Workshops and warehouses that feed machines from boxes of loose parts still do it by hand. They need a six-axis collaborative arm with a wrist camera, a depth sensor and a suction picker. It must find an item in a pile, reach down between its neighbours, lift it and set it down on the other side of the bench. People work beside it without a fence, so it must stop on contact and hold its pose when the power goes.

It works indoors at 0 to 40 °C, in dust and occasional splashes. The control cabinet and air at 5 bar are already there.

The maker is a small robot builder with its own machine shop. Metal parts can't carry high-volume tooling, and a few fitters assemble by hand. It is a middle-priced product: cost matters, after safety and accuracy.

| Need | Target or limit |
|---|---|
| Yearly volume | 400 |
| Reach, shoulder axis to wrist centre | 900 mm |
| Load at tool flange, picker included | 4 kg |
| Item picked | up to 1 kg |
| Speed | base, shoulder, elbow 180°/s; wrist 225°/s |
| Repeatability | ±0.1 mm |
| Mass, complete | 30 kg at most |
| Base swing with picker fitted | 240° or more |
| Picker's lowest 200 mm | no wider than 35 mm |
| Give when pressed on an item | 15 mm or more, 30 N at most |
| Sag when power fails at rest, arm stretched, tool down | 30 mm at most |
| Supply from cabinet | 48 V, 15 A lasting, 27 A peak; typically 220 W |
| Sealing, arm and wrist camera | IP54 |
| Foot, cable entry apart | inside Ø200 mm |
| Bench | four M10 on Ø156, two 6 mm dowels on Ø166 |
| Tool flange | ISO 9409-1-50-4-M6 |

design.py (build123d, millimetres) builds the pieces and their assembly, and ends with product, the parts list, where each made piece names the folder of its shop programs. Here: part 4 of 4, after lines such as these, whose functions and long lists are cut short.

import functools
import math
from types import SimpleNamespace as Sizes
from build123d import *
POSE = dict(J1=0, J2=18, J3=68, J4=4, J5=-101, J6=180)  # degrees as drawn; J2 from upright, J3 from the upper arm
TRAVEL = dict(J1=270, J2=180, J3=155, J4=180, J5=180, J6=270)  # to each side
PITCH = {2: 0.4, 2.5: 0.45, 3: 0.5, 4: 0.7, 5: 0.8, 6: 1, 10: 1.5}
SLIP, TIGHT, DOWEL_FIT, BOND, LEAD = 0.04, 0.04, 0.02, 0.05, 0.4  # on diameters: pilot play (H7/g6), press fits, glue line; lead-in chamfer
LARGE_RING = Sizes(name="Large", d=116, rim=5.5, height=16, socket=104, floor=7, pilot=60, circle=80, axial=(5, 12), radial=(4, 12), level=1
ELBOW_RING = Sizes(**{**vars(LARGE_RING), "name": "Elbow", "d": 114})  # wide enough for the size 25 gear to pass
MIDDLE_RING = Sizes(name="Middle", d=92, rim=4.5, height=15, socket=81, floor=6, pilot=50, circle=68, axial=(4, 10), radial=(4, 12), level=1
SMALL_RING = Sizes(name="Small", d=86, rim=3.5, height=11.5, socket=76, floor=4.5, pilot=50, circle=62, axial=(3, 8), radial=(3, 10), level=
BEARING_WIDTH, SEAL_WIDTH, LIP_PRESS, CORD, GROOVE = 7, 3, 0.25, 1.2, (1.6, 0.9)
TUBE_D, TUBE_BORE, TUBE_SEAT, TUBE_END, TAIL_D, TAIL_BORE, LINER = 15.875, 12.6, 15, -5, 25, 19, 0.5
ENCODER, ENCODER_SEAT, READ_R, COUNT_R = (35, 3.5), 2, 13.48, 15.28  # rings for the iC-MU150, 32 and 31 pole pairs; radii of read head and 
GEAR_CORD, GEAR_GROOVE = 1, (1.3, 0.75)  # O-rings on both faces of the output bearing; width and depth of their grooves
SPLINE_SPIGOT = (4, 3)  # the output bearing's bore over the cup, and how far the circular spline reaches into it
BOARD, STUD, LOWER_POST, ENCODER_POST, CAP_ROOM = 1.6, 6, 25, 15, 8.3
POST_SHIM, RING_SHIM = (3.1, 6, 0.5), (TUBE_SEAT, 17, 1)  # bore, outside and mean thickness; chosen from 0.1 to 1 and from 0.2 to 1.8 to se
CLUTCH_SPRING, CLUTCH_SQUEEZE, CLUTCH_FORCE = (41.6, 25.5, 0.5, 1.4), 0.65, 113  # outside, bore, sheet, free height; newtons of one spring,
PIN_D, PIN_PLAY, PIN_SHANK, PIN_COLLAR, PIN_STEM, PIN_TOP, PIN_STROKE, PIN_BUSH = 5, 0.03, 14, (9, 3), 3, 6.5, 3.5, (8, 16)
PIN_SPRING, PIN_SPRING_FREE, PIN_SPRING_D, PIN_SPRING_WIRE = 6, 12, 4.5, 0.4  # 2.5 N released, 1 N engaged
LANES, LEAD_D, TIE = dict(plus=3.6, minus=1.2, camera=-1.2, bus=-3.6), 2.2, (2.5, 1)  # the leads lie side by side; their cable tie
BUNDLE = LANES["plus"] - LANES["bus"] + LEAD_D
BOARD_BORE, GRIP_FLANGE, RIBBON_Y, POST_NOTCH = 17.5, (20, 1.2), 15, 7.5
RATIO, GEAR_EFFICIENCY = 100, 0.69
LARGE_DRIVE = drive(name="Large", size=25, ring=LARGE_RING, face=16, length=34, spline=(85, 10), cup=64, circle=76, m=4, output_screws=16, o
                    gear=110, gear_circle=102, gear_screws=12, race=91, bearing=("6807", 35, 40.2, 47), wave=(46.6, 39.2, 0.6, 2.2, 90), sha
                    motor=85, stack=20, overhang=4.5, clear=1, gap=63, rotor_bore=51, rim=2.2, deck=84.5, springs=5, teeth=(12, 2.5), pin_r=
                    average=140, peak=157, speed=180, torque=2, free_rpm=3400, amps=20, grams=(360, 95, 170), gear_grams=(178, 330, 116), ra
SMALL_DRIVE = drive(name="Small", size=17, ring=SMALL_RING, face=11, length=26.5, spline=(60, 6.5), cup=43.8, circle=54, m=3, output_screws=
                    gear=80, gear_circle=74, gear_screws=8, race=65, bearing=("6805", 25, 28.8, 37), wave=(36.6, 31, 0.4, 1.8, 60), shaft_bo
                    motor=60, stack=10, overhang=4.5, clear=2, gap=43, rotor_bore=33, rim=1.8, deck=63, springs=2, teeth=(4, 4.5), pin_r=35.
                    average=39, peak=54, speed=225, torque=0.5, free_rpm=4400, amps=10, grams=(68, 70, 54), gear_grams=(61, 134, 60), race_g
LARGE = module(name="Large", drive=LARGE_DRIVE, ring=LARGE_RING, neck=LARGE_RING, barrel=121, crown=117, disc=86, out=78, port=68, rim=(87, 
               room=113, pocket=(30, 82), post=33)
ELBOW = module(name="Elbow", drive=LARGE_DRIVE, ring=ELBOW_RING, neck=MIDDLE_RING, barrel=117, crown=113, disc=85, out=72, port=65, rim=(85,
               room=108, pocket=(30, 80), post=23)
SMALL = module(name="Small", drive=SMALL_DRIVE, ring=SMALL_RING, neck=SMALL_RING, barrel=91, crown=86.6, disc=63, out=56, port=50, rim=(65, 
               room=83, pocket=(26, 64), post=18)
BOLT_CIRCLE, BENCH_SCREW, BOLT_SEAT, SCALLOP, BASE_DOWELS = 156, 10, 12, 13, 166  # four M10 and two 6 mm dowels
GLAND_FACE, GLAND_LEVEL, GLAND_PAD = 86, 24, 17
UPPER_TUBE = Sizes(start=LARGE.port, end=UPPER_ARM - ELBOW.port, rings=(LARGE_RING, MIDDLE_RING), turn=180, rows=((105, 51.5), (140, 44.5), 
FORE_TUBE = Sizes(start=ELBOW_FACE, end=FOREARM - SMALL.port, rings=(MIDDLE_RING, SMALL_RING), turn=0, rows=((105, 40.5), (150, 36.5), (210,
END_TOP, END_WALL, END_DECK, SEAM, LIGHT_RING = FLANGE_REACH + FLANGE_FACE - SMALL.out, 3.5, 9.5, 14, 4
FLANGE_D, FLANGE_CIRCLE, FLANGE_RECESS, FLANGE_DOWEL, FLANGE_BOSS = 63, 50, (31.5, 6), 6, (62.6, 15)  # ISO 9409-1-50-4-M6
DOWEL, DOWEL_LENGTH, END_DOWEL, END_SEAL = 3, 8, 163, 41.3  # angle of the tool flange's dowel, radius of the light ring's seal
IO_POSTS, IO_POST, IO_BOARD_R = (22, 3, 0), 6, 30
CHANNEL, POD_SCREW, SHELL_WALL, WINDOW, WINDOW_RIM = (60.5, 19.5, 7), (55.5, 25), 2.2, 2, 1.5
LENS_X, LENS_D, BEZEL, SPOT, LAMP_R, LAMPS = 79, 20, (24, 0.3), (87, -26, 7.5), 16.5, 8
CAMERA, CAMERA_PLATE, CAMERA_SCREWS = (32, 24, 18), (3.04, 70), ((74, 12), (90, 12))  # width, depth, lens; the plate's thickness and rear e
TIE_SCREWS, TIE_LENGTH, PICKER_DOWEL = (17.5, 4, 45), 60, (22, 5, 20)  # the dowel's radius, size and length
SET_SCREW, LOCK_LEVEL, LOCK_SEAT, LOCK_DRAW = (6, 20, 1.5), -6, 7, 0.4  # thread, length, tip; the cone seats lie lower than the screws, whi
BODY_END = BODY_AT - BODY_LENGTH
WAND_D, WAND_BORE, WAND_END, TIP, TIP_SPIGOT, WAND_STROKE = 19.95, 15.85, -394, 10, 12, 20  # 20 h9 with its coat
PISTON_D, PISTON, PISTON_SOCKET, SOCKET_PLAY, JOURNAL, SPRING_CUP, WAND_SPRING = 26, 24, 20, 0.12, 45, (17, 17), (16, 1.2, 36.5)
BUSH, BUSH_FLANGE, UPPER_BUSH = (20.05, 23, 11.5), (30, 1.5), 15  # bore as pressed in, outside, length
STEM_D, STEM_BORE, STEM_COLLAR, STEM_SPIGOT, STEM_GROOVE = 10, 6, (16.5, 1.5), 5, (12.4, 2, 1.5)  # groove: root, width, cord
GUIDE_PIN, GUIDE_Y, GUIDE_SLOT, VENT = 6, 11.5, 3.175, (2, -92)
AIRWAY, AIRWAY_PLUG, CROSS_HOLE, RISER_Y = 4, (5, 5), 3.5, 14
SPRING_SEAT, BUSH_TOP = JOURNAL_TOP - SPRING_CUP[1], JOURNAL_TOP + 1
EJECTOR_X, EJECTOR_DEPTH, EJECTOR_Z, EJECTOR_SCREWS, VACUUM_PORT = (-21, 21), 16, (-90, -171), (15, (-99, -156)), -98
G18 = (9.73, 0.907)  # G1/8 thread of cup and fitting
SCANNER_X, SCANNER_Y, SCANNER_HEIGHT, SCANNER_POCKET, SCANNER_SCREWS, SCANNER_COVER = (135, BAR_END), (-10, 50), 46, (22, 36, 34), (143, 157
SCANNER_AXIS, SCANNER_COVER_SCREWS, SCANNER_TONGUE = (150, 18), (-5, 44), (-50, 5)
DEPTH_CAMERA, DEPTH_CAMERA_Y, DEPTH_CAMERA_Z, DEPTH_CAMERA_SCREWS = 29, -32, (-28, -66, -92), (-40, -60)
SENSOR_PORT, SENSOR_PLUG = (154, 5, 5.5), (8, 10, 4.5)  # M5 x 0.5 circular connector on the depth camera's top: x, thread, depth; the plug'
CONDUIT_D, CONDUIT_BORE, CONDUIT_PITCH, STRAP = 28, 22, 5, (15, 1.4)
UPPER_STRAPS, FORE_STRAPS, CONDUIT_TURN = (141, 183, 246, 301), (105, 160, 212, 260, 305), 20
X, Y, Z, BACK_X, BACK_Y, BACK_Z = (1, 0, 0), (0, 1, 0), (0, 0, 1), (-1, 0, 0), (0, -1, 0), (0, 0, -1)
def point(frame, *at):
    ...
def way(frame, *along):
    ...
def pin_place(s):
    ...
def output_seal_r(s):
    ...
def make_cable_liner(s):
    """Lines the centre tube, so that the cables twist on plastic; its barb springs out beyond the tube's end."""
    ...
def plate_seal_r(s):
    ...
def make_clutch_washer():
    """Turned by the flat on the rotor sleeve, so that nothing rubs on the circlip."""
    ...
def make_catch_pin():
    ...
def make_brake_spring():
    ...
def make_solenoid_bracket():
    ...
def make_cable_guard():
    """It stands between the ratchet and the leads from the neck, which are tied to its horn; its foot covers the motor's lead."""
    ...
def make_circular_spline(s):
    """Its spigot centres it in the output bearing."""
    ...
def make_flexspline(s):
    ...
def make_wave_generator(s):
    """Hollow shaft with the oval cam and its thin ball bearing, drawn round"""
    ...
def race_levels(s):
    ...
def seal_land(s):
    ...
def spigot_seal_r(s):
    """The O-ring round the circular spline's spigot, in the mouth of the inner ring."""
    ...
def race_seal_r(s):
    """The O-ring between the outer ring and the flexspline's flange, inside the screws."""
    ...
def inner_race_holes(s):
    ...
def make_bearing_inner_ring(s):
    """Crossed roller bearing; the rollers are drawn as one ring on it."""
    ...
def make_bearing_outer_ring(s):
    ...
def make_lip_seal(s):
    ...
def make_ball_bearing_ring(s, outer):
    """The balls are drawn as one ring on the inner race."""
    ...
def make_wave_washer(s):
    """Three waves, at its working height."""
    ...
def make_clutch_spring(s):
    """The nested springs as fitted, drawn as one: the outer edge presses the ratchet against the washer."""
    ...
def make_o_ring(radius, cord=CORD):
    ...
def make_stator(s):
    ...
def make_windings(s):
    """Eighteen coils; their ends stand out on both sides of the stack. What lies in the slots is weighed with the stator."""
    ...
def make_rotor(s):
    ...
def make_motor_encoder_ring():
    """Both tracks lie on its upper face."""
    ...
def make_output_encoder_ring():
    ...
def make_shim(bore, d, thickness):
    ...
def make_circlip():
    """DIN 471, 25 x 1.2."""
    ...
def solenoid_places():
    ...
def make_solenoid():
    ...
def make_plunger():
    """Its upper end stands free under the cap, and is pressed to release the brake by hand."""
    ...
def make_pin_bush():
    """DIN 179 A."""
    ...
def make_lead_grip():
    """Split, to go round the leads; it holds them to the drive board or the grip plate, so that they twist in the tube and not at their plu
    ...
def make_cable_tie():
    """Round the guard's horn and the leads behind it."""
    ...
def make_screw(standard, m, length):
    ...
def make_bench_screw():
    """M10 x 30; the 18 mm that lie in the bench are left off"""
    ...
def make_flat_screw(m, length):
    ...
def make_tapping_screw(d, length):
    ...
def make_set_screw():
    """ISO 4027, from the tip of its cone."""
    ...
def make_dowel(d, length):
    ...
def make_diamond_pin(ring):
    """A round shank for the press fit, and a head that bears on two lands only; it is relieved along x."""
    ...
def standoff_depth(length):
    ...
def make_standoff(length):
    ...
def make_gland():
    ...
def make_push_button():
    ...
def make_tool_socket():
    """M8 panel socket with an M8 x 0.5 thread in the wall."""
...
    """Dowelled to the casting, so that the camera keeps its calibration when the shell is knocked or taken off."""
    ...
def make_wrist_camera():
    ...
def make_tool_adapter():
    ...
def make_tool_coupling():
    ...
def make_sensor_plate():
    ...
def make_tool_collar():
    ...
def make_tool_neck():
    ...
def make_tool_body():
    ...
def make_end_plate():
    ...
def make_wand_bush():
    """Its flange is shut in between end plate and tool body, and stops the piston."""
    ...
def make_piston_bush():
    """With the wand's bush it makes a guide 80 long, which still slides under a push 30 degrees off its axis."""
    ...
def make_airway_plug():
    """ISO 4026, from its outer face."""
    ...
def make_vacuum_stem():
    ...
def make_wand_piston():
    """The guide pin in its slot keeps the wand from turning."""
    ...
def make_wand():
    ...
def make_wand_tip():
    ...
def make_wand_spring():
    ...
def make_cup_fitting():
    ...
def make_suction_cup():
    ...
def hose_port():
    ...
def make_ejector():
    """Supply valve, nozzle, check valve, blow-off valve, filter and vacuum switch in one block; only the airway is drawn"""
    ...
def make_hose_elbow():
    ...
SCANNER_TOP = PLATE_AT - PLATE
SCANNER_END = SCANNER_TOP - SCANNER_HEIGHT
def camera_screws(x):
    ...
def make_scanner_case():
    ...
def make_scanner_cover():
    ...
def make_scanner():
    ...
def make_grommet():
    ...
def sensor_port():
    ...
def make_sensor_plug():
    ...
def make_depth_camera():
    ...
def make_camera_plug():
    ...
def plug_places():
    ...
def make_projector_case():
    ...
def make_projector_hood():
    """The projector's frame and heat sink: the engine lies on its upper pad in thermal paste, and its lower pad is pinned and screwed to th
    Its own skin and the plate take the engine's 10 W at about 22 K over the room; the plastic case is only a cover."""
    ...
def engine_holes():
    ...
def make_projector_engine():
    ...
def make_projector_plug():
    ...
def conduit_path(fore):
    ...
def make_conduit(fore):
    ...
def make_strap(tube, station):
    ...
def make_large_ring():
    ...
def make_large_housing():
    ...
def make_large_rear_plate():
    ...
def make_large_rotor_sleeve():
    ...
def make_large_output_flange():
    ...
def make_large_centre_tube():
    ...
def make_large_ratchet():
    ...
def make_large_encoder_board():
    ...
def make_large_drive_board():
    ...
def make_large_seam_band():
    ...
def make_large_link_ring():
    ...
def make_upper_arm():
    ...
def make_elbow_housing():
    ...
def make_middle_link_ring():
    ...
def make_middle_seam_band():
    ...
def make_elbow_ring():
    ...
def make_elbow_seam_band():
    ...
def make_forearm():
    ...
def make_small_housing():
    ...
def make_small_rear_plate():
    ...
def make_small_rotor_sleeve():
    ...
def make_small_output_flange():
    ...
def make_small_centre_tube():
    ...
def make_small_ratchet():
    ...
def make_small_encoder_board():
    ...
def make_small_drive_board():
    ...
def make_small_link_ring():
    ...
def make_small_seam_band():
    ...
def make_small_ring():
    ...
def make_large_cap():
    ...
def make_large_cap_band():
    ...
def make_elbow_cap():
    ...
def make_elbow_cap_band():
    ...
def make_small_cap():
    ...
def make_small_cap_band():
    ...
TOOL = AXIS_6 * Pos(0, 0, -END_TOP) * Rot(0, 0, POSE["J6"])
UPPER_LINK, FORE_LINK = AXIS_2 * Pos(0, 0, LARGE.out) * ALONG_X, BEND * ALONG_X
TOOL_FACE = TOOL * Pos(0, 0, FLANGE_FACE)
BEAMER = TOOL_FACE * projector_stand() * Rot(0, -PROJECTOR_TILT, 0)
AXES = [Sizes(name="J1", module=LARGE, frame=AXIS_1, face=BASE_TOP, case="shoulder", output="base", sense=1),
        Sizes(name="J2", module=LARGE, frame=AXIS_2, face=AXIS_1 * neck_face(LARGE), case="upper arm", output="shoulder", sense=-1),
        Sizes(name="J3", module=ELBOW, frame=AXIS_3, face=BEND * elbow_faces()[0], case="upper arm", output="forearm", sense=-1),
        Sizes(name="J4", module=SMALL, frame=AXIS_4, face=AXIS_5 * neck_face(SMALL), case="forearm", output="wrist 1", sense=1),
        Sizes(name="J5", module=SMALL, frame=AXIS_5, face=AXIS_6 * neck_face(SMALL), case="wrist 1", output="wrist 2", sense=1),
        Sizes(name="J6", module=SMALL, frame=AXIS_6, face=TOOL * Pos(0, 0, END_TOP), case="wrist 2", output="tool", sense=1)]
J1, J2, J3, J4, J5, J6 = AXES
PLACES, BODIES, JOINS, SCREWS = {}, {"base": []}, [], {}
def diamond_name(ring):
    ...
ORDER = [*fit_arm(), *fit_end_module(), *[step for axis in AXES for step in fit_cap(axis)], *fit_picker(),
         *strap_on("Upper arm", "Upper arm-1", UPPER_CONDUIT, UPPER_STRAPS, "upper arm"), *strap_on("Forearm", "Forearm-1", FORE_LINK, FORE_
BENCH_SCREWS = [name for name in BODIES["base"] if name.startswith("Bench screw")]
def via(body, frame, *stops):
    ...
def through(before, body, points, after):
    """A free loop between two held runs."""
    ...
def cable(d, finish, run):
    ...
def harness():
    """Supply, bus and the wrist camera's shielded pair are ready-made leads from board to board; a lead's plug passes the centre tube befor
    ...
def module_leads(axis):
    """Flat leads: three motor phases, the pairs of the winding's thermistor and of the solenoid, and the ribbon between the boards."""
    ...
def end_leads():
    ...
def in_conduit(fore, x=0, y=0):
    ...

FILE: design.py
def outer_cables():
    """The conduit's free lengths, and the lines that leave its mouth for the picker."""
    # The conduit is one hose, drawn as two strapped pieces and two free lengths
    # TRAVEL is the bare arm's. With these lines fitted, the controller keeps it within their slack: J1 135, J4 45, J5 30 and J6 100 degrees to each side of this pose.
    def from_floor(x=0, y=0):
        level = CONDUIT_D / 2 + y  # a loop of about 0.7 m lies on the bench for J1 to draw on
        loop = via("base", Pos(), ((140, 330 - x, level), (-1, 1, 0)), ((-60, 500 - x, level), BACK_X), ((x - 200, 360, level), BACK_Y))
        return through(loop, "shoulder", [(x - 150, 190 + y, 22), (x - 135, 115 + y, 55), (x - 148, 78 + y, 135)], in_conduit(False, x, y)[:1])

    def over_elbow(x=0, y=0):
        bow = [(x - 175, y - 40, 540), (x - 165, y - 10, 615), (x - 110, -25, 655 + y)]  # slack behind the elbow for the whole travel of J3
        return through(in_conduit(False, x, y)[-1:], "upper arm", bow, via("forearm", Pos(), ((x - 55, -100, 640 + y), (2, -4, -1))) + in_conduit(True, x, y)[:1])

    def line(x, y, points, end):
        return through(from_floor(x, y) + in_conduit(False, x, y)[1:-1] + over_elbow(x, y) + in_conduit(True, x, y)[1:], "wrist 1", points, end)

    def wrap(d, finish, body, frame, middle, along, width):
        return cable(d, finish, via(body, frame, *[(tuple(Vector(middle) + Vector(along).normalized() * (end * width / 2)), tuple(along)) for end in (-1, 1)]))

    mouth = conduit_path(True)
    plugs = [via("tool", BEAMER * place, ((0, 0, 28), BACK_Z)) for place in plug_places()]
    camera = via("tool", TOOL_FACE, ((SCANNER_X[0] + SCANNER_TONGUE[1] + 14, DEPTH_CAMERA_Y - DEPTH_CAMERA / 2 - 26, DEPTH_CAMERA_Z[0] - 21), Y))
    valve = via("tool", TOOL * socket_places()[0], ((0, 0, 32), Z)) + via("tool", TOOL_FACE, ((-28, -88, 15), (-1, 0.5, -1)), ((-48, -35, -40), (0, 1, -0.6)), ((-28, 24, -66), (1, 0.3, -0.5)), ((-14, 26, EJECTOR_Z[0]), BACK_Z))
    scanner = via("tool", TOOL_FACE, ((*SCANNER_AXIS, SCANNER_END + SCANNER_POCKET[2]), Z), ((*SCANNER_AXIS, SCANNER_TOP), Z), ((152, -10, SCANNER_TOP + 19), BACK_Y)) + via("tool", TOOL_FACE * sensor_port(), ((0, 0, SENSOR_PLUG[1]), BACK_Z))
    hose = line(0, -5, [(-52, -640, 634), (-14, -684, 600), (26, -702, 568), (88, -676, 539), (131, -639, 493), (132, -614, 448), (97, -608, 408), (51, -613, 403), (4, -626, 414)],
                via("tool", TOOL_FACE * hose_port(), ((21, 0, 14), BACK_X), ((6, 0, 14), BACK_X)))
    return [cable(CONDUIT_D, "black plastic", from_floor()), cable(CONDUIT_D, "black plastic", over_elbow()),
            cable(6, "#8f7f9f plastic", line(0, 5, [(-78, -654, 657), (-128, -722, 660), (-174, -784, 644), (-210, -833, 599), (-223, -861, 533), (-209, -863, 462)], camera)),
            cable(5.5, "#2a62b0 plastic", line(-5, 0, [(-88, -656, 663), (-140, -701, 673), (-195, -720, 664), (-224, -734, 622), (-220, -724, 572)], plugs[1])),
            cable(5, "#c9c9c9 plastic", line(5, 0, [(-76, -661, 646), (-121, -706, 655), (-187, -724, 650), (-218, -734, 620), (-210, -708, 571)], plugs[0])),
            cable(6, "#34363f plastic", hose), cable(7.5, "#b4b0c4 plastic", hose[-3:-1]),  # the air hose, and the sleeve that keeps it from kinking at the fitting
            wrap(17.5, "#c9c9c9 plastic", "forearm", FORE_LINK, mouth @ 1, mouth % 1, 16),  # the tape that binds the lines in the conduit's mouth
            wrap(13, "black plastic", "wrist 1", Pos(), (-221, -734, 621), (-25, -2, -85), TIE[0]),  # the tie round the projector's two leads
            cable(4, "black rubber", valve), cable(3, "black rubber", scanner),
            cable(12, "black rubber", via("base", gland_place(), ((0, GLAND_LEVEL - 6, 175), Z), ((0, 0, 27), BACK_Z), ((0, 0, -8), BACK_Z))[::-1])]


# ================================================================ pieces
def made(name, material, finish, folder=None, **more):
    return {name: {"folder": (folder or name).lower().replace(" ", "_"), "material": material, "finish": finish, **more}}


def bought(names, label, material, finish, grams, **more):
    names, grams = ([names], [grams]) if isinstance(names, str) else (names, grams)
    return {name: {"bought": label, "material": material, "finish": finish, "grams": g, **more} for name, g in zip(names, grams)}


def thread(d, pitch, start, end, male=True):
    return {"male": male, "d": d, "pitch": pitch, "from": start, "to": end}


def threads_in(places, d, depth, pitch=None):
    return [thread(d, pitch or PITCH[d], point(place, 0, 0, 0), point(place, 0, 0, -depth), False) for place in places]


def stud(d, pitch, low, high=0):
    return thread(d, pitch, [0, 0, high], [0, 0, low])


def o_ring(name, radius, cord=CORD):
    return {name: {"bought": f"ORING {round(2 * radius - cord, 1):g}x{cord:g}"}}


CASTING, BAR, STEEL = "aluminium A356", "aluminium 6061-T6", "steel C45"
GREY, PALE_GREY, SILVER, BLACK, BRIGHT = "#58595c paint", "#85868a paint", "#c4c6c9 paint", "#141416 anodised aluminium", "aluminium"


def gear_name(s):
    return f"strain wave reducer, hollow component set {s.size}, {RATIO} to 1, {s.average} N m lasting, {s.peak} N m peak or more, ground shaft"


def drive_pieces(s):
    n = s.name
    motor = f"frameless torque motor {s.motor} x {s.stack}, bore {s.rotor_bore}, 48 V, {s.free_rpm} rpm free, {s.kt:.3f} N m/A, {s.torque} N m lasting, {s.amps} A peak, thermistor in the winding"
    number, bore, _, d = s.bearing
    rings, races = [f"{n} bearing inner ring", f"{n} bearing outer ring"], inner_race_holes(s)
    rollers = f"crossed roller bearing {s.cup + SPLINE_SPIGOT[0]:g} x {s.gear} x {race_levels(s)[1] - race_levels(s)[0]:g}"
    springs = "{} nested bearing preload disc springs {} x {} x {}, {} N".format(s.springs, *CLUTCH_SPRING[:3], s.springs * CLUTCH_FORCE)
    return (made(f"{n} output flange", "aluminium 7075-T6", BRIGHT) | made(f"{n} centre tube", BAR, BRIGHT) | made(f"{n} rotor sleeve", STEEL, "steel") | made(f"{n} ratchet", STEEL, "steel")
            | made(f"{n} rear plate", BAR, BRIGHT) | made(f"{n} encoder board", "FR4", "green") | made(f"{n} drive board", "FR4", "green")
            | bought(f"{n} stator", motor, "steel", "steel", s.grams[0]) | bought(f"{n} windings", motor, "copper", "copper", s.grams[1]) | bought(f"{n} rotor", motor, "steel", "nickel", s.grams[2])
            | bought([f"{n} circular spline", f"{n} wave generator", f"{n} flexspline"], gear_name(s), "steel", "steel", s.gear_grams)
            | bought(f"{n} roller bearing inner ring", rollers, "steel", "steel", s.race_grams[0], threads=threads_in(races.places, s.m, races.depth))
            | bought(f"{n} roller bearing outer ring", rollers, "steel", "steel", s.race_grams[1])
            | bought(f"{n} lip seal", f"shaft seal {2 * seal_land(s):g} x {s.race + 1.6:g} x {SEAL_WIDTH}, NBR", "rubber NBR", "black rubber", 2) | o_ring(f"{n} plate O-ring", plate_seal_r(s))
            | bought(rings, f"thin section ball bearing {number}-2RS, {bore} x {d} x {BEARING_WIDTH}", "steel", "steel", (round(0.45 * bore), round(0.3 * d)))
            | bought(f"{n} cable liner", f"flanged PTFE cable bush {TUBE_BORE} x {s.output_ring + ENCODER[1] - TUBE_END:.0f}", "PTFE", "white plastic", 4)
            | bought(f"{n} clutch spring", springs, "spring steel", "blackened steel", round(3.3 * s.springs, 1))
            | bought(f"{n} bearing spring", "wave spring washer {0} x {1} x {2}, {4} N".format(*s.wave), "spring steel", "steel", round(6.5 * s.wave[2] ** 2, 1), flexible=True) | o_ring(f"{n} flange O-ring", output_seal_r(s))
            | o_ring(f"{n} race O-ring", race_seal_r(s), GEAR_CORD) | o_ring(f"{n} spigot O-ring", spigot_seal_r(s), GEAR_CORD))


def module_pieces(j):
    return made(f"{j.name} housing", CASTING, GREY) | made(f"{j.name} cap", "PC-ABS", "#4f5053 plastic") | made(f"{j.name} cap band", "silicone", "#b4b6ba rubber")


def all_pieces():
    table = made("Base", CASTING, PALE_GREY) | made("Base cover", "aluminium 5052-H32", BRIGHT) | made("Upper arm", CASTING, GREY) | made("Forearm", CASTING, GREY) | made("Elbow", CASTING, PALE_GREY)
    for j in (LARGE, ELBOW, SMALL):
        table |= module_pieces(j) | drive_pieces(j.drive) | made(f"{j.name} ring", BAR, BRIGHT)
    for ring in (LARGE_RING, MIDDLE_RING, SMALL_RING):
        table |= made(f"{ring.name} link ring", BAR, GREY)
    for ring in (LARGE_RING, ELBOW_RING, MIDDLE_RING, SMALL_RING):
        table |= made(f"{ring.name} seam band", "rubber NBR", "#2c2d30 rubber")
    for length in (LOWER_POST, ENCODER_POST, IO_POST, LARGE.post, ELBOW.post, SMALL.post):
        table |= bought(f"Standoff {length}", f"hexagon standoff M3 x {length}, male and female", "brass", "brass", round(0.17 * length, 1),
                        threads=[stud(3, PITCH[3], -STUD), *threads_in([Pos(0, 0, length)], 3, standoff_depth(length))])
    for ring, grams in ((LARGE_RING, 1.9), (SMALL_RING, 0.9)):
        table |= bought(diamond_name(ring), "diamond dowel pin {} m6 x {}, hardened and ground".format(*ring.dowel[1:]), "steel", "steel", grams)
    for name in ("Tool adapter", "Tool coupling", "Sensor plate", "Tool collar", "Tool flange", "Wand piston"):
        table |= made(name, BAR, BRIGHT)
    for name in ("Tool neck", "Tool body", "End plate", "Wand", "Wand tip", "Scanner case"):
        table |= made(name, BAR, BLACK)
    for link, stations in (("Upper arm", UPPER_STRAPS), ("Forearm", FORE_STRAPS)):
        table |= bought(f"{link} conduit", f"corrugated conduit {CONDUIT_D} mm, PA6", "PA6", "black plastic", 35)
        table |= bought([f"{link} strap {k + 1}" for k in range(len(stations))], f"hook and loop strap {STRAP[0]} mm", "fabric", "black plastic", [4] * len(stations), flexible=True)
    solenoid, cup = "push solenoid 24 V, 3 W, frame 20 x 10 x 10, stroke 4, holds 4 N, pulls in 2 N on a 48 V pulse", "bellows suction cup 30 mm, 1.5 folds, silicone, G1/8 male"
    dowels = [LARGE_RING.dowel, SMALL_RING.dowel, ("Dowel", FLANGE_DOWEL, 10), ("Guide pin", DOWEL, GUIDE_PIN), ("Small dowel", DOWEL, DOWEL_LENGTH), ("Picker dowel", *PICKER_DOWEL[1:])]
    return (table | {name: {"bought": label, "finish": "blackened steel" if name.startswith("Cap") else "steel"} for name, label in SCREWS.items()}
            | made("Catch pin", STEEL, "steel") | made("Clutch washer", STEEL, "steel") | made("Vacuum stem", "brass C360", "brass")
            | made("Solenoid bracket", "galvanised steel DX51D", "zinc steel") | made("Brake spring", "spring steel", "steel") | made("Wand spring", "stainless steel 304", "steel")
            | made("End module", CASTING, SILVER) | made("Light ring", "acrylic", "#8ff0c0 plastic") | made("IO board", "FR4", "green") | made("Lamp board", "FR4", "white")
            | made("Pod shell", "PC-ABS", SILVER) | made("Pod window", "acrylic", "#e4e7e6 plastic") | made("Scanner cover", "aluminium 5052-H32", BLACK)
            | made("Cable guard", "aluminium 5052-H32", BRIGHT) | made("Camera plate", "aluminium 5052-H32", BRIGHT) | made("Grip plate", "aluminium 5052-H32", BRIGHT) | made("Lens bezel", BAR, BRIGHT)
            | made("Base gasket", "foam", "black rubber") | made("Pod gasket", "foam", "#77797c rubber") | made("Projector case", "PC-ABS", SILVER) | made("Projector hood", CASTING, "black paint")
            | {name: {"bought": f"ISO2338 {d}x{length}"} for name, d, length in dowels} | o_ring("Light ring O-ring", END_SEAL)
            | bought("Set screw", "cone point set screw ISO 4027 M{} x {}".format(*SET_SCREW), "steel", "blackened steel", 3, threads=[stud(SET_SCREW[0], PITCH[SET_SCREW[0]], 2.3, SET_SCREW[1])])
            | bought("Bench screw", f"socket head cap screw M{BENCH_SCREW}, class 8.8", "steel", "blackened steel", 20, threads=[stud(BENCH_SCREW, PITCH[BENCH_SCREW], -BOLT_SEAT)])
            | bought("Pin bush", "hardened drill bush DIN 179 A, {} x {} x {}".format(PIN_D, *PIN_BUSH), "steel", "steel", 4)
            | bought("Lead grip", f"split cable grommet for a {BOARD_BORE} mm hole, slot {BUNDLE:g} x {LEAD_D - 0.2:g}", "rubber NBR", "black rubber", 1)
            | bought("Cable tie", "cable tie 2.5 x 100, nylon, 80 N", "PA6", "white plastic", 0.3, flexible=True)
            | bought("Airway plug", "screw plug M{} x {}, coated with thread sealant".format(*AIRWAY_PLUG), "steel", "blackened steel", 0.6, threads=[stud(AIRWAY_PLUG[0], PITCH[AIRWAY_PLUG[0]], -AIRWAY_PLUG[1])])
            | bought("Piston bush", f"plain bush {BUSH[0]:.0f} x {BUSH[1]} x {UPPER_BUSH}, plastic", "acetal (POM)", "black plastic", 2)
            | o_ring("Piston O-ring", (STEM_D + STEM_GROOVE[2]) / 2, STEM_GROOVE[2]) | o_ring("Ejector O-ring", 4.25, 1.5)
            | bought("Solenoid", solenoid, "steel", "zinc steel", 10, threads=threads_in(solenoid_places(), 2, 2.9)) | bought("Solenoid plunger", solenoid, "steel", "steel", 2)
            | bought("Circlip", "external circlip DIN 471 25 x 1.2", "spring steel", "blackened steel", 2, flexible=True)
            | bought("Motor encoder ring", "magnetic encoder ring 35, seat 24, axial nonius tracks of 32 and 31 pole pairs", "steel", "dark grey plastic", 8)
            | bought("Output encoder ring", "magnetic encoder ring 35, bore 15, axial nonius tracks of 32 and 31 pole pairs", "steel", "dark grey plastic", 13)
            | bought("Post shim", f"shim washer DIN 988 3 x {POST_SHIM[1]}, chosen from 0.1 to 1", "steel", "steel", 0.1)
            | bought("Ring shim", "laminated shim ring {} x {}, peeled in steps of 0.05".format(*RING_SHIM), "stainless steel 304", "steel", 0.4)
            | bought("Cable gland", "cable gland M20 x 1.5, for 7 to 13 mm", "PA6", "black plastic", 11, threads=[stud(20, 1.5, -9)])
            | bought("Push button", "panel push button 12 mm with sealing ring, 24 V, IP65", "stainless steel 304", "steel", 6, threads=[stud(12, 0.75, -10)])
            | bought("Tool socket", "circular connector M8, five poles, panel socket with sealing ring, 24 V 1.5 A", "brass", "nickel", 5, threads=[stud(8, 0.5, -7)])
            | bought("Tool plug", "circular connector M8, cable plug", "PA6", "black plastic", 5) | bought("Socket cap", "M8 protective cap", "PA6", "black plastic", 1)
            | bought("Wrist camera", "colour camera module 5 MP with lens, single-pair Ethernet, 5 V 2 W", "aluminium", "black plastic", 50, threads=threads_in(wrist_camera_screws(SEAM - CAMERA_PLATE[0]), 2, 5.5))
            | bought("Scanner", "time-of-flight depth sensor module, 5 V 2 W", "aluminium", "black plastic", 30)
            | bought("Depth camera", "machine vision camera 29 x 29 with lens block, 12 V 3 W, with a sensor port for data and 5 V 1 A", "aluminium", "black paint", 130,
                     threads=threads_in(camera_screws(SCANNER_X[0] + SCANNER_TONGUE[1]), 3, 6.5) + threads_in([sensor_port()], *SENSOR_PORT[1:], 0.5))
            | bought("Sensor plug", "circular connector M5, four poles, keyed cable plug with coupling screw", "brass", "black plastic", 3, threads=[thread(SENSOR_PORT[1], 0.5, [0, 0, 0], [0, 0, -SENSOR_PLUG[2]])])
            | bought("Camera plug", "camera cable plug", "PVC", "grey plastic", 10) | bought("Projector plug", "USB cable plug", "PVC", "#2a62b0 plastic", 6)
            | bought("Projector engine", "pattern projector module, cooled through its mounting face, 12 V 10 W", "aluminium", "black plastic", 150, threads=threads_in(engine_holes(), 3, 7))
            | bought("Ejector", "vacuum ejector with 24 V supply valve, 24 V blow-off valve, check valve and vacuum switch", "aluminium", "black paint", 110, threads=threads_in([hose_port()], G18[0], 7.5, G18[1]))
            | bought("Hose elbow", "push-in elbow 6 mm, G1/8", "PA6", "#2247c8 plastic", 9, threads=[stud(*G18, -6)])
            | bought("Wand bush", f"flanged plain bush {BUSH[0]:.0f} x {BUSH[1]} x {BUSH[2]}, flange {BUSH_FLANGE[0]}, plastic", "acetal (POM)", "black plastic", 2) | bought("Grommet", "push-in cable bush 3 x 5", "rubber NBR", "black rubber", 0.2)
            | bought("Lens glass", f"glass disc {LENS_D} x {WINDOW}", "glass", "clear", 1.6) | bought("Blanking disc", f"blanking disc {SPOT[2]} x {WINDOW}", "ABS", "black plastic", 0.1)
            | bought("Cup fitting", cup, "brass", "nickel", 9, threads=[stud(*G18, 7.5)]) | bought("Suction cup", cup, "silicone", "#e6e2d6 rubber", 4))


# ================================================================ motion
def hinge(name, on, moves, axis, **more):
    return {"name": name, "type": "hinge", "on": on, "moves": moves, "at": point(axis.frame, 0, 0, 0), "axis": way(axis.frame, 0, 0, axis.sense), **more}


def axis_joints(axis):
    name, pose, travel, links = axis.name, POSE[axis.name], TRAVEL[axis.name], (axis.output, axis.case) if axis in (J1, J2) else (axis.case, axis.output)
    clutch = hinge(f"{name} clutch", f"{name} rotor", f"{name} ratchet", axis, holds_by=axis.clutch)
    # The pin is drawn released: the solenoid holds it there only while it has current
    slide = lambda body, **more: {"name": body, "type": "slide", "on": axis.case, "moves": body, "at": point(axis.frame * pin_place(axis.module.drive), 0, 0, 0), "axis": way(axis.frame),
                                  "range": [0, PIN_STROKE], **more}
    brake = [slide(f"{name} plunger", holds_by=[axis.solenoid, axis.plunger]), slide(f"{name} catch")]
    return [hinge(name, *links, axis, range=[-travel - pose, travel - pose]), hinge(f"{name} rotor", axis.case, f"{name} rotor", axis), clutch, *brake]


def reduction(axis):
    """The flexspline is fixed to the housing and the circular spline is the output."""
    ratio, wheel = (-RATIO - 1, axis.flexspline) if axis in (J1, J2) else (RATIO + 1, axis.spline)
    return {"follows": f"{axis.name} rotor", "drive": axis.name, "ratio": ratio, "between": [axis.shaft, wheel], "unit": True}


def brake_spring(axis):
    foot = axis.frame * pin_place(axis.module.drive)
    return {"copy": axis.spring, "from": [axis.case, point(foot, 0, 0, -PIN_SHANK - PIN_SPRING)], "to": [f"{axis.name} catch", point(foot, 0, 0, -PIN_SHANK)]}


def pilot_limits():
    """The large joints' pilots are cut to gauge, so that each keeps some of its play."""
    s, ring = LARGE_DRIVE, LARGE_RING
    bore, plate, socket, spigot = s.gear + SLIP, s.gear_back + s.plate / 2, ring.socket, ring.socket - SLIP
    pilots = {"Large housing": (bore, plate, "JS7"), "Elbow housing": (bore, plate, "JS7"), "Large rear plate": (s.gear, plate, "js7"),
              **{name: (socket, ring.level, "JS7") for name in ("Large ring", "Large link ring", "Elbow ring")},
              "Large output flange": (spigot, ring.level, "js7"), "Upper arm": (spigot, UPPER_TUBE.start + ring.level, "js7")}
    return {name: {"features": [{"at": [d / 2, 0, z], "size": band}]} for name, (d, z, band) in pilots.items()}


def move(seconds, *angles, wand=0):
    return {"move": {**dict(zip(POSE, angles)), "wand": wand}, "seconds": seconds}


def copies(name, piece):
    return [place * piece for place in PLACES[name]]


if __name__ == "__main__":
    assembly = Compound(children=[
        *copies("Base", make_base()),  # Base
        *copies("Cable gland", make_gland()),  # Cable gland
        *copies("Base cover", make_base_cover()),  # Base cover
        *copies("Base gasket", make_base_gasket()),  # Base gasket
        *copies("Bench screw", make_bench_screw()),  # Bench screw
        *copies("Button screw M3x6", make_screw("ISO7380", 3, 6)),  # Button screw M3x6
        *copies("Ring dowel", make_dowel(*LARGE_RING.dowel[1:])),  # Ring dowel
        *copies("Ring diamond pin", make_diamond_pin(LARGE_RING)),  # Ring diamond pin
        *copies("Large ring", make_large_ring()),  # Large ring
        *copies("Button screw M5x12", make_screw("ISO7380", 5, 12)),  # Button screw M5x12
        *copies("Large housing", make_large_housing()),  # Large housing
        *copies("Large stator", make_stator(LARGE_DRIVE)),  # Large stator
        *copies("Large rear plate", make_large_rear_plate()),  # Large rear plate
        *copies("Large wave generator", make_wave_generator(LARGE_DRIVE)),  # Large wave generator
        *copies("Large bearing outer ring", make_ball_bearing_ring(LARGE_DRIVE, True)),  # Large bearing outer ring
        *copies("Large bearing inner ring", make_ball_bearing_ring(LARGE_DRIVE, False)),  # Large bearing inner ring
        *copies("Large rotor sleeve", make_large_rotor_sleeve()),  # Large rotor sleeve
        *copies("Large rotor", make_rotor(LARGE_DRIVE)),  # Large rotor
        *copies("Large plate O-ring", make_o_ring(plate_seal_r(LARGE_DRIVE))),  # Large plate O-ring
        *copies("Large windings", make_windings(LARGE_DRIVE)),  # Large windings
        *copies("Large flexspline", make_flexspline(LARGE_DRIVE)),  # Large flexspline
        *copies("Large circular spline", make_circular_spline(LARGE_DRIVE)),  # Large circular spline
        *copies("Large roller bearing outer ring", make_bearing_outer_ring(LARGE_DRIVE)),  # Large roller bearing outer ring
        *copies("Large roller bearing inner ring", make_bearing_inner_ring(LARGE_DRIVE)),  # Large roller bearing inner ring
        *copies("Large lip seal", make_lip_seal(LARGE_DRIVE)),  # Large lip seal
        *copies("Large race O-ring", make_o_ring(race_seal_r(LARGE_DRIVE), GEAR_CORD)),  # Large race O-ring
        *copies("Large spigot O-ring", make_o_ring(spigot_seal_r(LARGE_DRIVE), GEAR_CORD)),  # Large spigot O-ring
        *copies("Large output flange", make_large_output_flange()),  # Large output flange
        *copies("Large centre tube", make_large_centre_tube()),  # Large centre tube
        *copies("Large bearing spring", make_wave_washer(LARGE_DRIVE)),  # Large bearing spring
        *copies("Large flange O-ring", make_o_ring(output_seal_r(LARGE_DRIVE))),  # Large flange O-ring
        *copies("Cap screw M4x35", make_screw("ISO4762", 4, 35)),  # Cap screw M4x35
        *copies("Cap screw M4x20", make_screw("ISO4762", 4, 20)),  # Cap screw M4x20
        *copies("Brake spring", make_brake_spring()),  # Brake spring
        *copies("Catch pin", make_catch_pin()),  # Catch pin
        *copies("Pin bush", make_pin_bush()),  # Pin bush
        *copies("Cable guard", make_cable_guard()),  # Cable guard
        *copies("Cable tie", make_cable_tie()),  # Cable tie
        *copies("Lead grip", make_lead_grip()),  # Lead grip
        *copies("Solenoid", make_solenoid()),  # Solenoid
        *copies("Solenoid plunger", make_plunger()),  # Solenoid plunger
        *copies("Solenoid bracket", make_solenoid_bracket()),  # Solenoid bracket
        *copies("Cap screw M2x4", make_screw("ISO4762", 2, 4)),  # Cap screw M2x4
        *copies("Large clutch spring", make_clutch_spring(LARGE_DRIVE)),  # Large clutch spring
        *copies("Large ratchet", make_large_ratchet()),  # Large ratchet
        *copies("Clutch washer", make_clutch_washer()),  # Clutch washer
        *copies("Circlip", make_circlip()),  # Circlip
        *copies("Motor encoder ring", make_motor_encoder_ring()),  # Motor encoder ring
        *copies("Post shim", make_shim(*POST_SHIM)),  # Post shim
        *copies("Standoff 15", make_standoff(ENCODER_POST)),  # Standoff 15
        *copies("Ring shim", make_shim(*RING_SHIM)),  # Ring shim
        *copies("Large encoder board", make_large_encoder_board()),  # Large encoder board
        *copies("Output encoder ring", make_output_encoder_ring()),  # Output encoder ring
        *copies("Large cable liner", make_cable_liner(LARGE_DRIVE)),  # Large cable liner
        *copies("Standoff 25", make_standoff(LOWER_POST)),  # Standoff 25
        *copies("Large drive board", make_large_drive_board()),  # Large drive board
        *copies("Standoff 33", make_standoff(LARGE.post)),  # Standoff 33
        *copies("Large seam band", make_large_seam_band()),  # Large seam band
        *copies("Large link ring", make_large_link_ring()),  # Large link ring
        *copies("Upper arm", make_upper_arm()),  # Upper arm
        *copies("Elbow housing", make_elbow_housing()),  # Elbow housing
        *copies("Standoff 23", make_standoff(ELBOW.post)),  # Standoff 23
        *copies("Middle link ring", make_middle_link_ring()),  # Middle link ring

        *copies("Button screw M4x10", make_screw("ISO7380", 4, 10)),  # Button screw M4x10
        *copies("Middle seam band", make_middle_seam_band()),  # Middle seam band
        *copies("Countersunk screw M4x12", make_flat_screw(4, 12)),  # Countersunk screw M4x12
        *copies("Elbow", make_elbow()),  # Elbow
        *copies("Elbow ring", make_elbow_ring()),  # Elbow ring
        *copies("Elbow seam band", make_elbow_seam_band()),  # Elbow seam band
        *copies("Forearm", make_forearm()),  # Forearm
        *copies("Small housing", make_small_housing()),  # Small housing
        *copies("Small stator", make_stator(SMALL_DRIVE)),  # Small stator
        *copies("Small rear plate", make_small_rear_plate()),  # Small rear plate
        *copies("Small wave generator", make_wave_generator(SMALL_DRIVE)),  # Small wave generator
        *copies("Small bearing outer ring", make_ball_bearing_ring(SMALL_DRIVE, True)),  # Small bearing outer ring
        *copies("Small bearing inner ring", make_ball_bearing_ring(SMALL_DRIVE, False)),  # Small bearing inner ring
        *copies("Small rotor sleeve", make_small_rotor_sleeve()),  # Small rotor sleeve
        *copies("Small rotor", make_rotor(SMALL_DRIVE)),  # Small rotor
        *copies("Small plate O-ring", make_o_ring(plate_seal_r(SMALL_DRIVE))),  # Small plate O-ring
        *copies("Small windings", make_windings(SMALL_DRIVE)),  # Small windings
        *copies("Small flexspline", make_flexspline(SMALL_DRIVE)),  # Small flexspline
        *copies("Small circular spline", make_circular_spline(SMALL_DRIVE)),  # Small circular spline
        *copies("Small roller bearing outer ring", make_bearing_outer_ring(SMALL_DRIVE)),  # Small roller bearing outer ring
        *copies("Small roller bearing inner ring", make_bearing_inner_ring(SMALL_DRIVE)),  # Small roller bearing inner ring
        *copies("Small lip seal", make_lip_seal(SMALL_DRIVE)),  # Small lip seal
        *copies("Small race O-ring", make_o_ring(race_seal_r(SMALL_DRIVE), GEAR_CORD)),  # Small race O-ring
        *copies("Small spigot O-ring", make_o_ring(spigot_seal_r(SMALL_DRIVE), GEAR_CORD)),  # Small spigot O-ring
        *copies("Small output flange", make_small_output_flange()),  # Small output flange
        *copies("Small centre tube", make_small_centre_tube()),  # Small centre tube
        *copies("Small bearing spring", make_wave_washer(SMALL_DRIVE)),  # Small bearing spring
        *copies("Small flange O-ring", make_o_ring(output_seal_r(SMALL_DRIVE))),  # Small flange O-ring
        *copies("Cap screw M3x30", make_screw("ISO4762", 3, 30)),  # Cap screw M3x30
        *copies("Cap screw M3x16", make_screw("ISO4762", 3, 16)),  # Cap screw M3x16
        *copies("Small clutch spring", make_clutch_spring(SMALL_DRIVE)),  # Small clutch spring
        *copies("Small ratchet", make_small_ratchet()),  # Small ratchet
        *copies("Small encoder board", make_small_encoder_board()),  # Small encoder board
        *copies("Small cable liner", make_cable_liner(SMALL_DRIVE)),  # Small cable liner
        *copies("Small drive board", make_small_drive_board()),  # Small drive board
        *copies("Standoff 18", make_standoff(SMALL.post)),  # Standoff 18
        *copies("Small link ring", make_small_link_ring()),  # Small link ring
        *copies("Small ring dowel", make_dowel(*SMALL_RING.dowel[1:])),  # Small ring dowel
        *copies("Small ring diamond pin", make_diamond_pin(SMALL_RING)),  # Small ring diamond pin
        *copies("Button screw M3x8", make_screw("ISO7380", 3, 8)),  # Button screw M3x8
        *copies("Small seam band", make_small_seam_band()),  # Small seam band
        *copies("Countersunk screw M3x10", make_flat_screw(3, 10)),  # Countersunk screw M3x10
        *copies("Small ring", make_small_ring()),  # Small ring
        *copies("End module", make_end_module()),  # End module
        *copies("Grip plate", make_grip_plate()),  # Grip plate
        *copies("Push button", make_push_button()),  # Push button
        *copies("Tool socket", make_tool_socket()),  # Tool socket
        *copies("Tool flange", make_tool_flange()),  # Tool flange
        *copies("Standoff 6", make_standoff(IO_POST)),  # Standoff 6
        *copies("IO board", make_io_board()),  # IO board
        *copies("Light ring", make_light_ring()),  # Light ring
        *copies("Light ring O-ring", make_o_ring(END_SEAL)),  # Light ring O-ring
        *copies("Small dowel", make_dowel(DOWEL, DOWEL_LENGTH)),  # Small dowel
        *copies("Camera plate", make_camera_plate()),  # Camera plate
        *copies("Pod shell", make_pod_shell()),  # Pod shell
        *copies("Pod window", make_pod_window()),  # Pod window
        *copies("Pod gasket", make_pod_gasket()),  # Pod gasket
        *copies("Lens bezel", make_lens_bezel()),  # Lens bezel
        *copies("Lens glass", make_window_disc(LENS_D)),  # Lens glass
        *copies("Blanking disc", make_window_disc(SPOT[2])),  # Blanking disc
        *copies("Lamp board", make_lamp_board()),  # Lamp board
        *copies("Wrist camera", make_wrist_camera()),  # Wrist camera
        *copies("Cap screw M2x6", make_screw("ISO4762", 2, 6)),  # Cap screw M2x6
        *copies("Tapping screw 2.2x6.5", make_tapping_screw(2.2, 6.5)),  # Tapping screw 2.2x6.5
        *copies("Cap screw M4x12", make_screw("ISO4762", 4, 12)),  # Cap screw M4x12
        *copies("Stainless screw M3x8", make_screw("ISO4762", 3, 8)),  # Stainless screw M3x8
        *copies("Stainless screw M3x10", make_screw("ISO4762", 3, 10)),  # Stainless screw M3x10
        *copies("Stainless screw M4x12", make_screw("ISO4762", 4, 12)),  # Stainless screw M4x12
        *copies("Stainless screw M4x20", make_screw("ISO4762", 4, 20)),  # Stainless screw M4x20
        *copies("Large cap", make_large_cap()),  # Large cap
        *copies("Large cap band", make_large_cap_band()),  # Large cap band
        *copies("Elbow cap", make_elbow_cap()),  # Elbow cap
        *copies("Elbow cap band", make_elbow_cap_band()),  # Elbow cap band
        *copies("Small cap", make_small_cap()),  # Small cap
        *copies("Small cap band", make_small_cap_band()),  # Small cap band
        *copies("Wand", make_wand()),  # Wand
        *copies("End plate", make_end_plate()),  # End plate
        *copies("Wand piston", make_wand_piston()),  # Wand piston
        *copies("Wand tip", make_wand_tip()),  # Wand tip
        *copies("Cup fitting", make_cup_fitting()),  # Cup fitting
        *copies("Suction cup", make_suction_cup()),  # Suction cup
        *copies("Piston O-ring", make_o_ring((STEM_D + STEM_GROOVE[2]) / 2, STEM_GROOVE[2])),  # Piston O-ring
        *copies("Tool body", make_tool_body()),  # Tool body
        *copies("Guide pin", make_dowel(DOWEL, GUIDE_PIN)),  # Guide pin
        *copies("Vacuum stem", make_vacuum_stem()),  # Vacuum stem
        *copies("Wand spring", make_wand_spring()),  # Wand spring
        *copies("Wand bush", make_wand_bush()),  # Wand bush
        *copies("Piston bush", make_piston_bush()),  # Piston bush
        *copies("Airway plug", make_airway_plug()),  # Airway plug
        *copies("Ejector", make_ejector()),  # Ejector
        *copies("Ejector O-ring", make_o_ring(4.25, 1.5)),  # Ejector O-ring
        *copies("Hose elbow", make_hose_elbow()),  # Hose elbow
        *copies("Scanner case", make_scanner_case()),  # Scanner case
        *copies("Grommet", make_grommet()),  # Grommet
        *copies("Scanner", make_scanner()),  # Scanner
        *copies("Scanner cover", make_scanner_cover()),  # Scanner cover
        *copies("Depth camera", make_depth_camera()),  # Depth camera
        *copies("Cap screw M3x10", make_screw("ISO4762", 3, 10)),  # Cap screw M3x10
        *copies("Projector hood", make_projector_hood()),  # Projector hood
        *copies("Projector engine", make_projector_engine()),  # Projector engine
        *copies("Projector case", make_projector_case()),  # Projector case
        *copies("Tool neck", make_tool_neck()),  # Tool neck
        *copies("Tool collar", make_tool_collar()),  # Tool collar
        *copies("Sensor plate", make_sensor_plate()),  # Sensor plate
        *copies("Tool coupling", make_tool_coupling()),  # Tool coupling
        *copies("Picker dowel", make_dowel(*PICKER_DOWEL[1:])),  # Picker dowel
        *copies("Set screw", make_set_screw()),  # Set screw
        *copies("Cap screw M4x60", make_screw("ISO4762", 4, 60)),  # Cap screw M4x60
        *copies("Projector plug", make_projector_plug()),  # Projector plug
        *copies("Camera plug", make_camera_plug()),  # Camera plug
        *copies("Sensor plug", make_sensor_plug()),  # Sensor plug
        *copies("Tool plug", make_tool_plug()),  # Tool plug
        *copies("Socket cap", make_socket_cap()),  # Socket cap
        *copies("Dowel", make_dowel(FLANGE_DOWEL, 10)),  # Dowel
        *copies("Tool adapter", make_tool_adapter()),  # Tool adapter
        *copies("Cap screw M6x12", make_screw("ISO4762", 6, 12)),  # Cap screw M6x12
        *copies("Upper arm conduit", make_conduit(False)),  # Upper arm conduit
        *copies("Upper arm strap 1", make_strap(UPPER_TUBE, UPPER_STRAPS[0])),  # Upper arm strap 1
        *copies("Upper arm strap 2", make_strap(UPPER_TUBE, UPPER_STRAPS[1])),  # Upper arm strap 2
        *copies("Upper arm strap 3", make_strap(UPPER_TUBE, UPPER_STRAPS[2])),  # Upper arm strap 3
        *copies("Upper arm strap 4", make_strap(UPPER_TUBE, UPPER_STRAPS[3])),  # Upper arm strap 4
        *copies("Forearm conduit", make_conduit(True)),  # Forearm conduit
        *copies("Forearm strap 1", make_strap(FORE_TUBE, FORE_STRAPS[0])),  # Forearm strap 1
        *copies("Forearm strap 2", make_strap(FORE_TUBE, FORE_STRAPS[1])),  # Forearm strap 2
        *copies("Forearm strap 3", make_strap(FORE_TUBE, FORE_STRAPS[2])),  # Forearm strap 3
        *copies("Forearm strap 4", make_strap(FORE_TUBE, FORE_STRAPS[3])),  # Forearm strap 4
        *copies("Forearm strap 5", make_strap(FORE_TUBE, FORE_STRAPS[4])),  # Forearm strap 5
    ])

    product = {
        "name": "Six-axis collaborative arm with depth sensor and suction wand",
        "yearly": 400,
        "pieces": all_pieces(),
        "bodies": BODIES,
        "joins": JOINS,
        "tolerances": pilot_limits(),
        "joints": [*[joint for axis in AXES for joint in axis_joints(axis)],
                   {"name": "wand", "type": "slide", "on": "tool", "moves": "wand", "at": point(TOOL_FACE, 0, 0, BODY_END), "axis": way(TOOL_FACE), "range": [0, WAND_STROKE]}],
        "stops": [{"joint": "wand", "at": 0, "between": ["Wand piston-1", "Wand bush-1"]}, {"joint": "wand", "at": WAND_STROKE, "between": ["Wand piston-1", "Tool body-1"]},
                  *[{"joint": f"{axis.name} catch", "at": 0, "between": [axis.pin, axis.bush]} for axis in AXES],
                  *[{"joint": f"{axis.name} plunger", "at": PIN_STROKE, "between": [axis.plunger, axis.solenoid]} for axis in AXES]],
        "followers": [{"joint": f"{axis.name} catch", "between": [axis.pin, axis.plunger], "toward": 1} for axis in AXES],
        "couples": [reduction(axis) for axis in AXES],
        "springs": [*[brake_spring(axis) for axis in AXES],
                    {"copy": "Wand spring-1", "from": ["tool", point(TOOL_FACE, 0, 0, SPRING_SEAT + WAND_SPRING[2])], "to": ["wand", point(TOOL_FACE, 0, 0, SPRING_SEAT)]}],
        "drives": [{"joint": axis.name, "by": [axis.stator, axis.rotor], "rated": axis.module.drive.rated, "peak": axis.module.drive.peak, "speed": axis.module.drive.speed, "brake": True} for axis in AXES],
        "tools": [{"on": "Tool flange-1", "at": point(TOOL_FACE, 0, 0, 0), "payload_kg": 4}],  # the bare flange's rating, of which the picker takes 2.3 kg; here it comes on top
        # 48 V, 15 A lasting and 27 A peak: from the control box through the robot cable and the gland, looped from drive board to drive board and on to the I/O board.
        #   The whole loop is 1.5 mm2 (red and blue) on XT30 plugs, behind the box's slow 15 A fuse; each board has its own fuse behind the loop.
        #   The box also holds brake chopper and contactors. Its stop button slows the motors and then opens the rail; each catch pin springs into its ratchet.
        #   If the mains fail, each drive lives on its own motor's braking current until it has stopped.
        # 12 V, 0.3 A, 5 V, 0.25 A and 3.3 V, 0.1 A: stepped down on each drive board, for gate drivers, encoders and controller.
        # 24 V, 2 A: stepped down on the I/O board, for light ring, pod lamps and the 5 V converter, and for the tool's rail.
        # Tool's 24 V, 1.5 A: behind a limiter (2 A cold and 1.6 hot, 0.5 in a dead short) that the controller switches off when the rail sags, to both M8 sockets, each on a 2 A plug of its own.
        #   The ejector's two valves and its switch hang on the first socket; the valves' low-side switches limit their own current and heat.
        # 5 V, 1 A and 3.3 V, 0.1 A: stepped down on the I/O board, for the wrist camera (0.4 A, black lead into the pod), and for controller and four buttons.
        # Each motor: three-phase bridge with a current amplifier in each phase on its drive board (yellow lead on an MR30 plug).
        #   Its crest is 20 A at J1 to J3 (14 A rms, read to 27 A) and 10 A at J4 to J6 (read to 13 A); the controller reads the winding's thermistor (orange pair).
        #   At J1 to J3 a relay on the board, held open while the drive is sound, falls shut when it fails and shorts the three phases.
        # Speed: the drives' ratings are their own, and the show is for a bench watched by a safety scanner.
        #   Elsewhere the controller holds arm and picker to a monitored 0.25 m/s, until contact forces have been measured.
        # Each brake: low-side switch there (black pair), which pulls in on 48 V and holds on pulses.
        # Each pair of encoders: one nonius read head under the encoder board, two opposed ones on it, and a turn counter on a coin cell (white ribbon).
        # Bus: green lead, from board to board, ended by 120 ohms in the box and on the I/O board; drawn as one CAN pair
        # Wrist camera's data: black shielded pair (100BASE-T1, no supply), from board to board in the bus's five-pole plugs; its shield is grounded in the box only.
        # 12 V, 2 A and data of depth camera and projector, and air at 5 bar for the ejector: through the outer conduit.
        # 5 V, 0.4 A and data of the depth sensor: from the depth camera's sensor port (black lead with its plug).
        "cables": [*harness(), *[lead for axis in AXES for lead in module_leads(axis)], *end_leads(), *outer_cables()],
        "order": ORDER,
        "show": [move(0.9, 6, -2, -31, 33, 11, 24), move(0.6, -2, 3, -17, 14, 0, 2), move(0.6, 0, 0, 2, -2, 0, 0, wand=12),
                 move(0.8, 8, 0, -32, 32, 11, -8), move(1.1, 82, -4, -27, 31, 11, -92), move(0.7, 82, -14, 13, 1, 11, -92, wand=5),
                 move(0.6, 82, -4, -27, 31, 11, -92), move(1.2, 0, 0, 0, 0, 0, 0)],
        "stands": False,
        "mounted": ["Base-1", *BENCH_SCREWS],
        "spec": {"grams": 25000,
                 "volts": 48, "watts": 220, "ip": 54, "mates": [["Base-1", f"PCD {BOLT_CIRCLE}"], ["Tool flange-1", f"PCD {FLANGE_CIRCLE}"]],
                 # The suction way. The ejector's inside, where 5 bar from the hose make -0.7 bar and leave by the silencer, is drawn as a plain passage
                 "flows": [{"of": "air", "bar": 1, "in": point(TOOL_FACE, 0, 0, WAND_END - TIP - 20), "out": point(TOOL_FACE * hose_port(), 2, 0, 14), "bore": 3}]},
    }
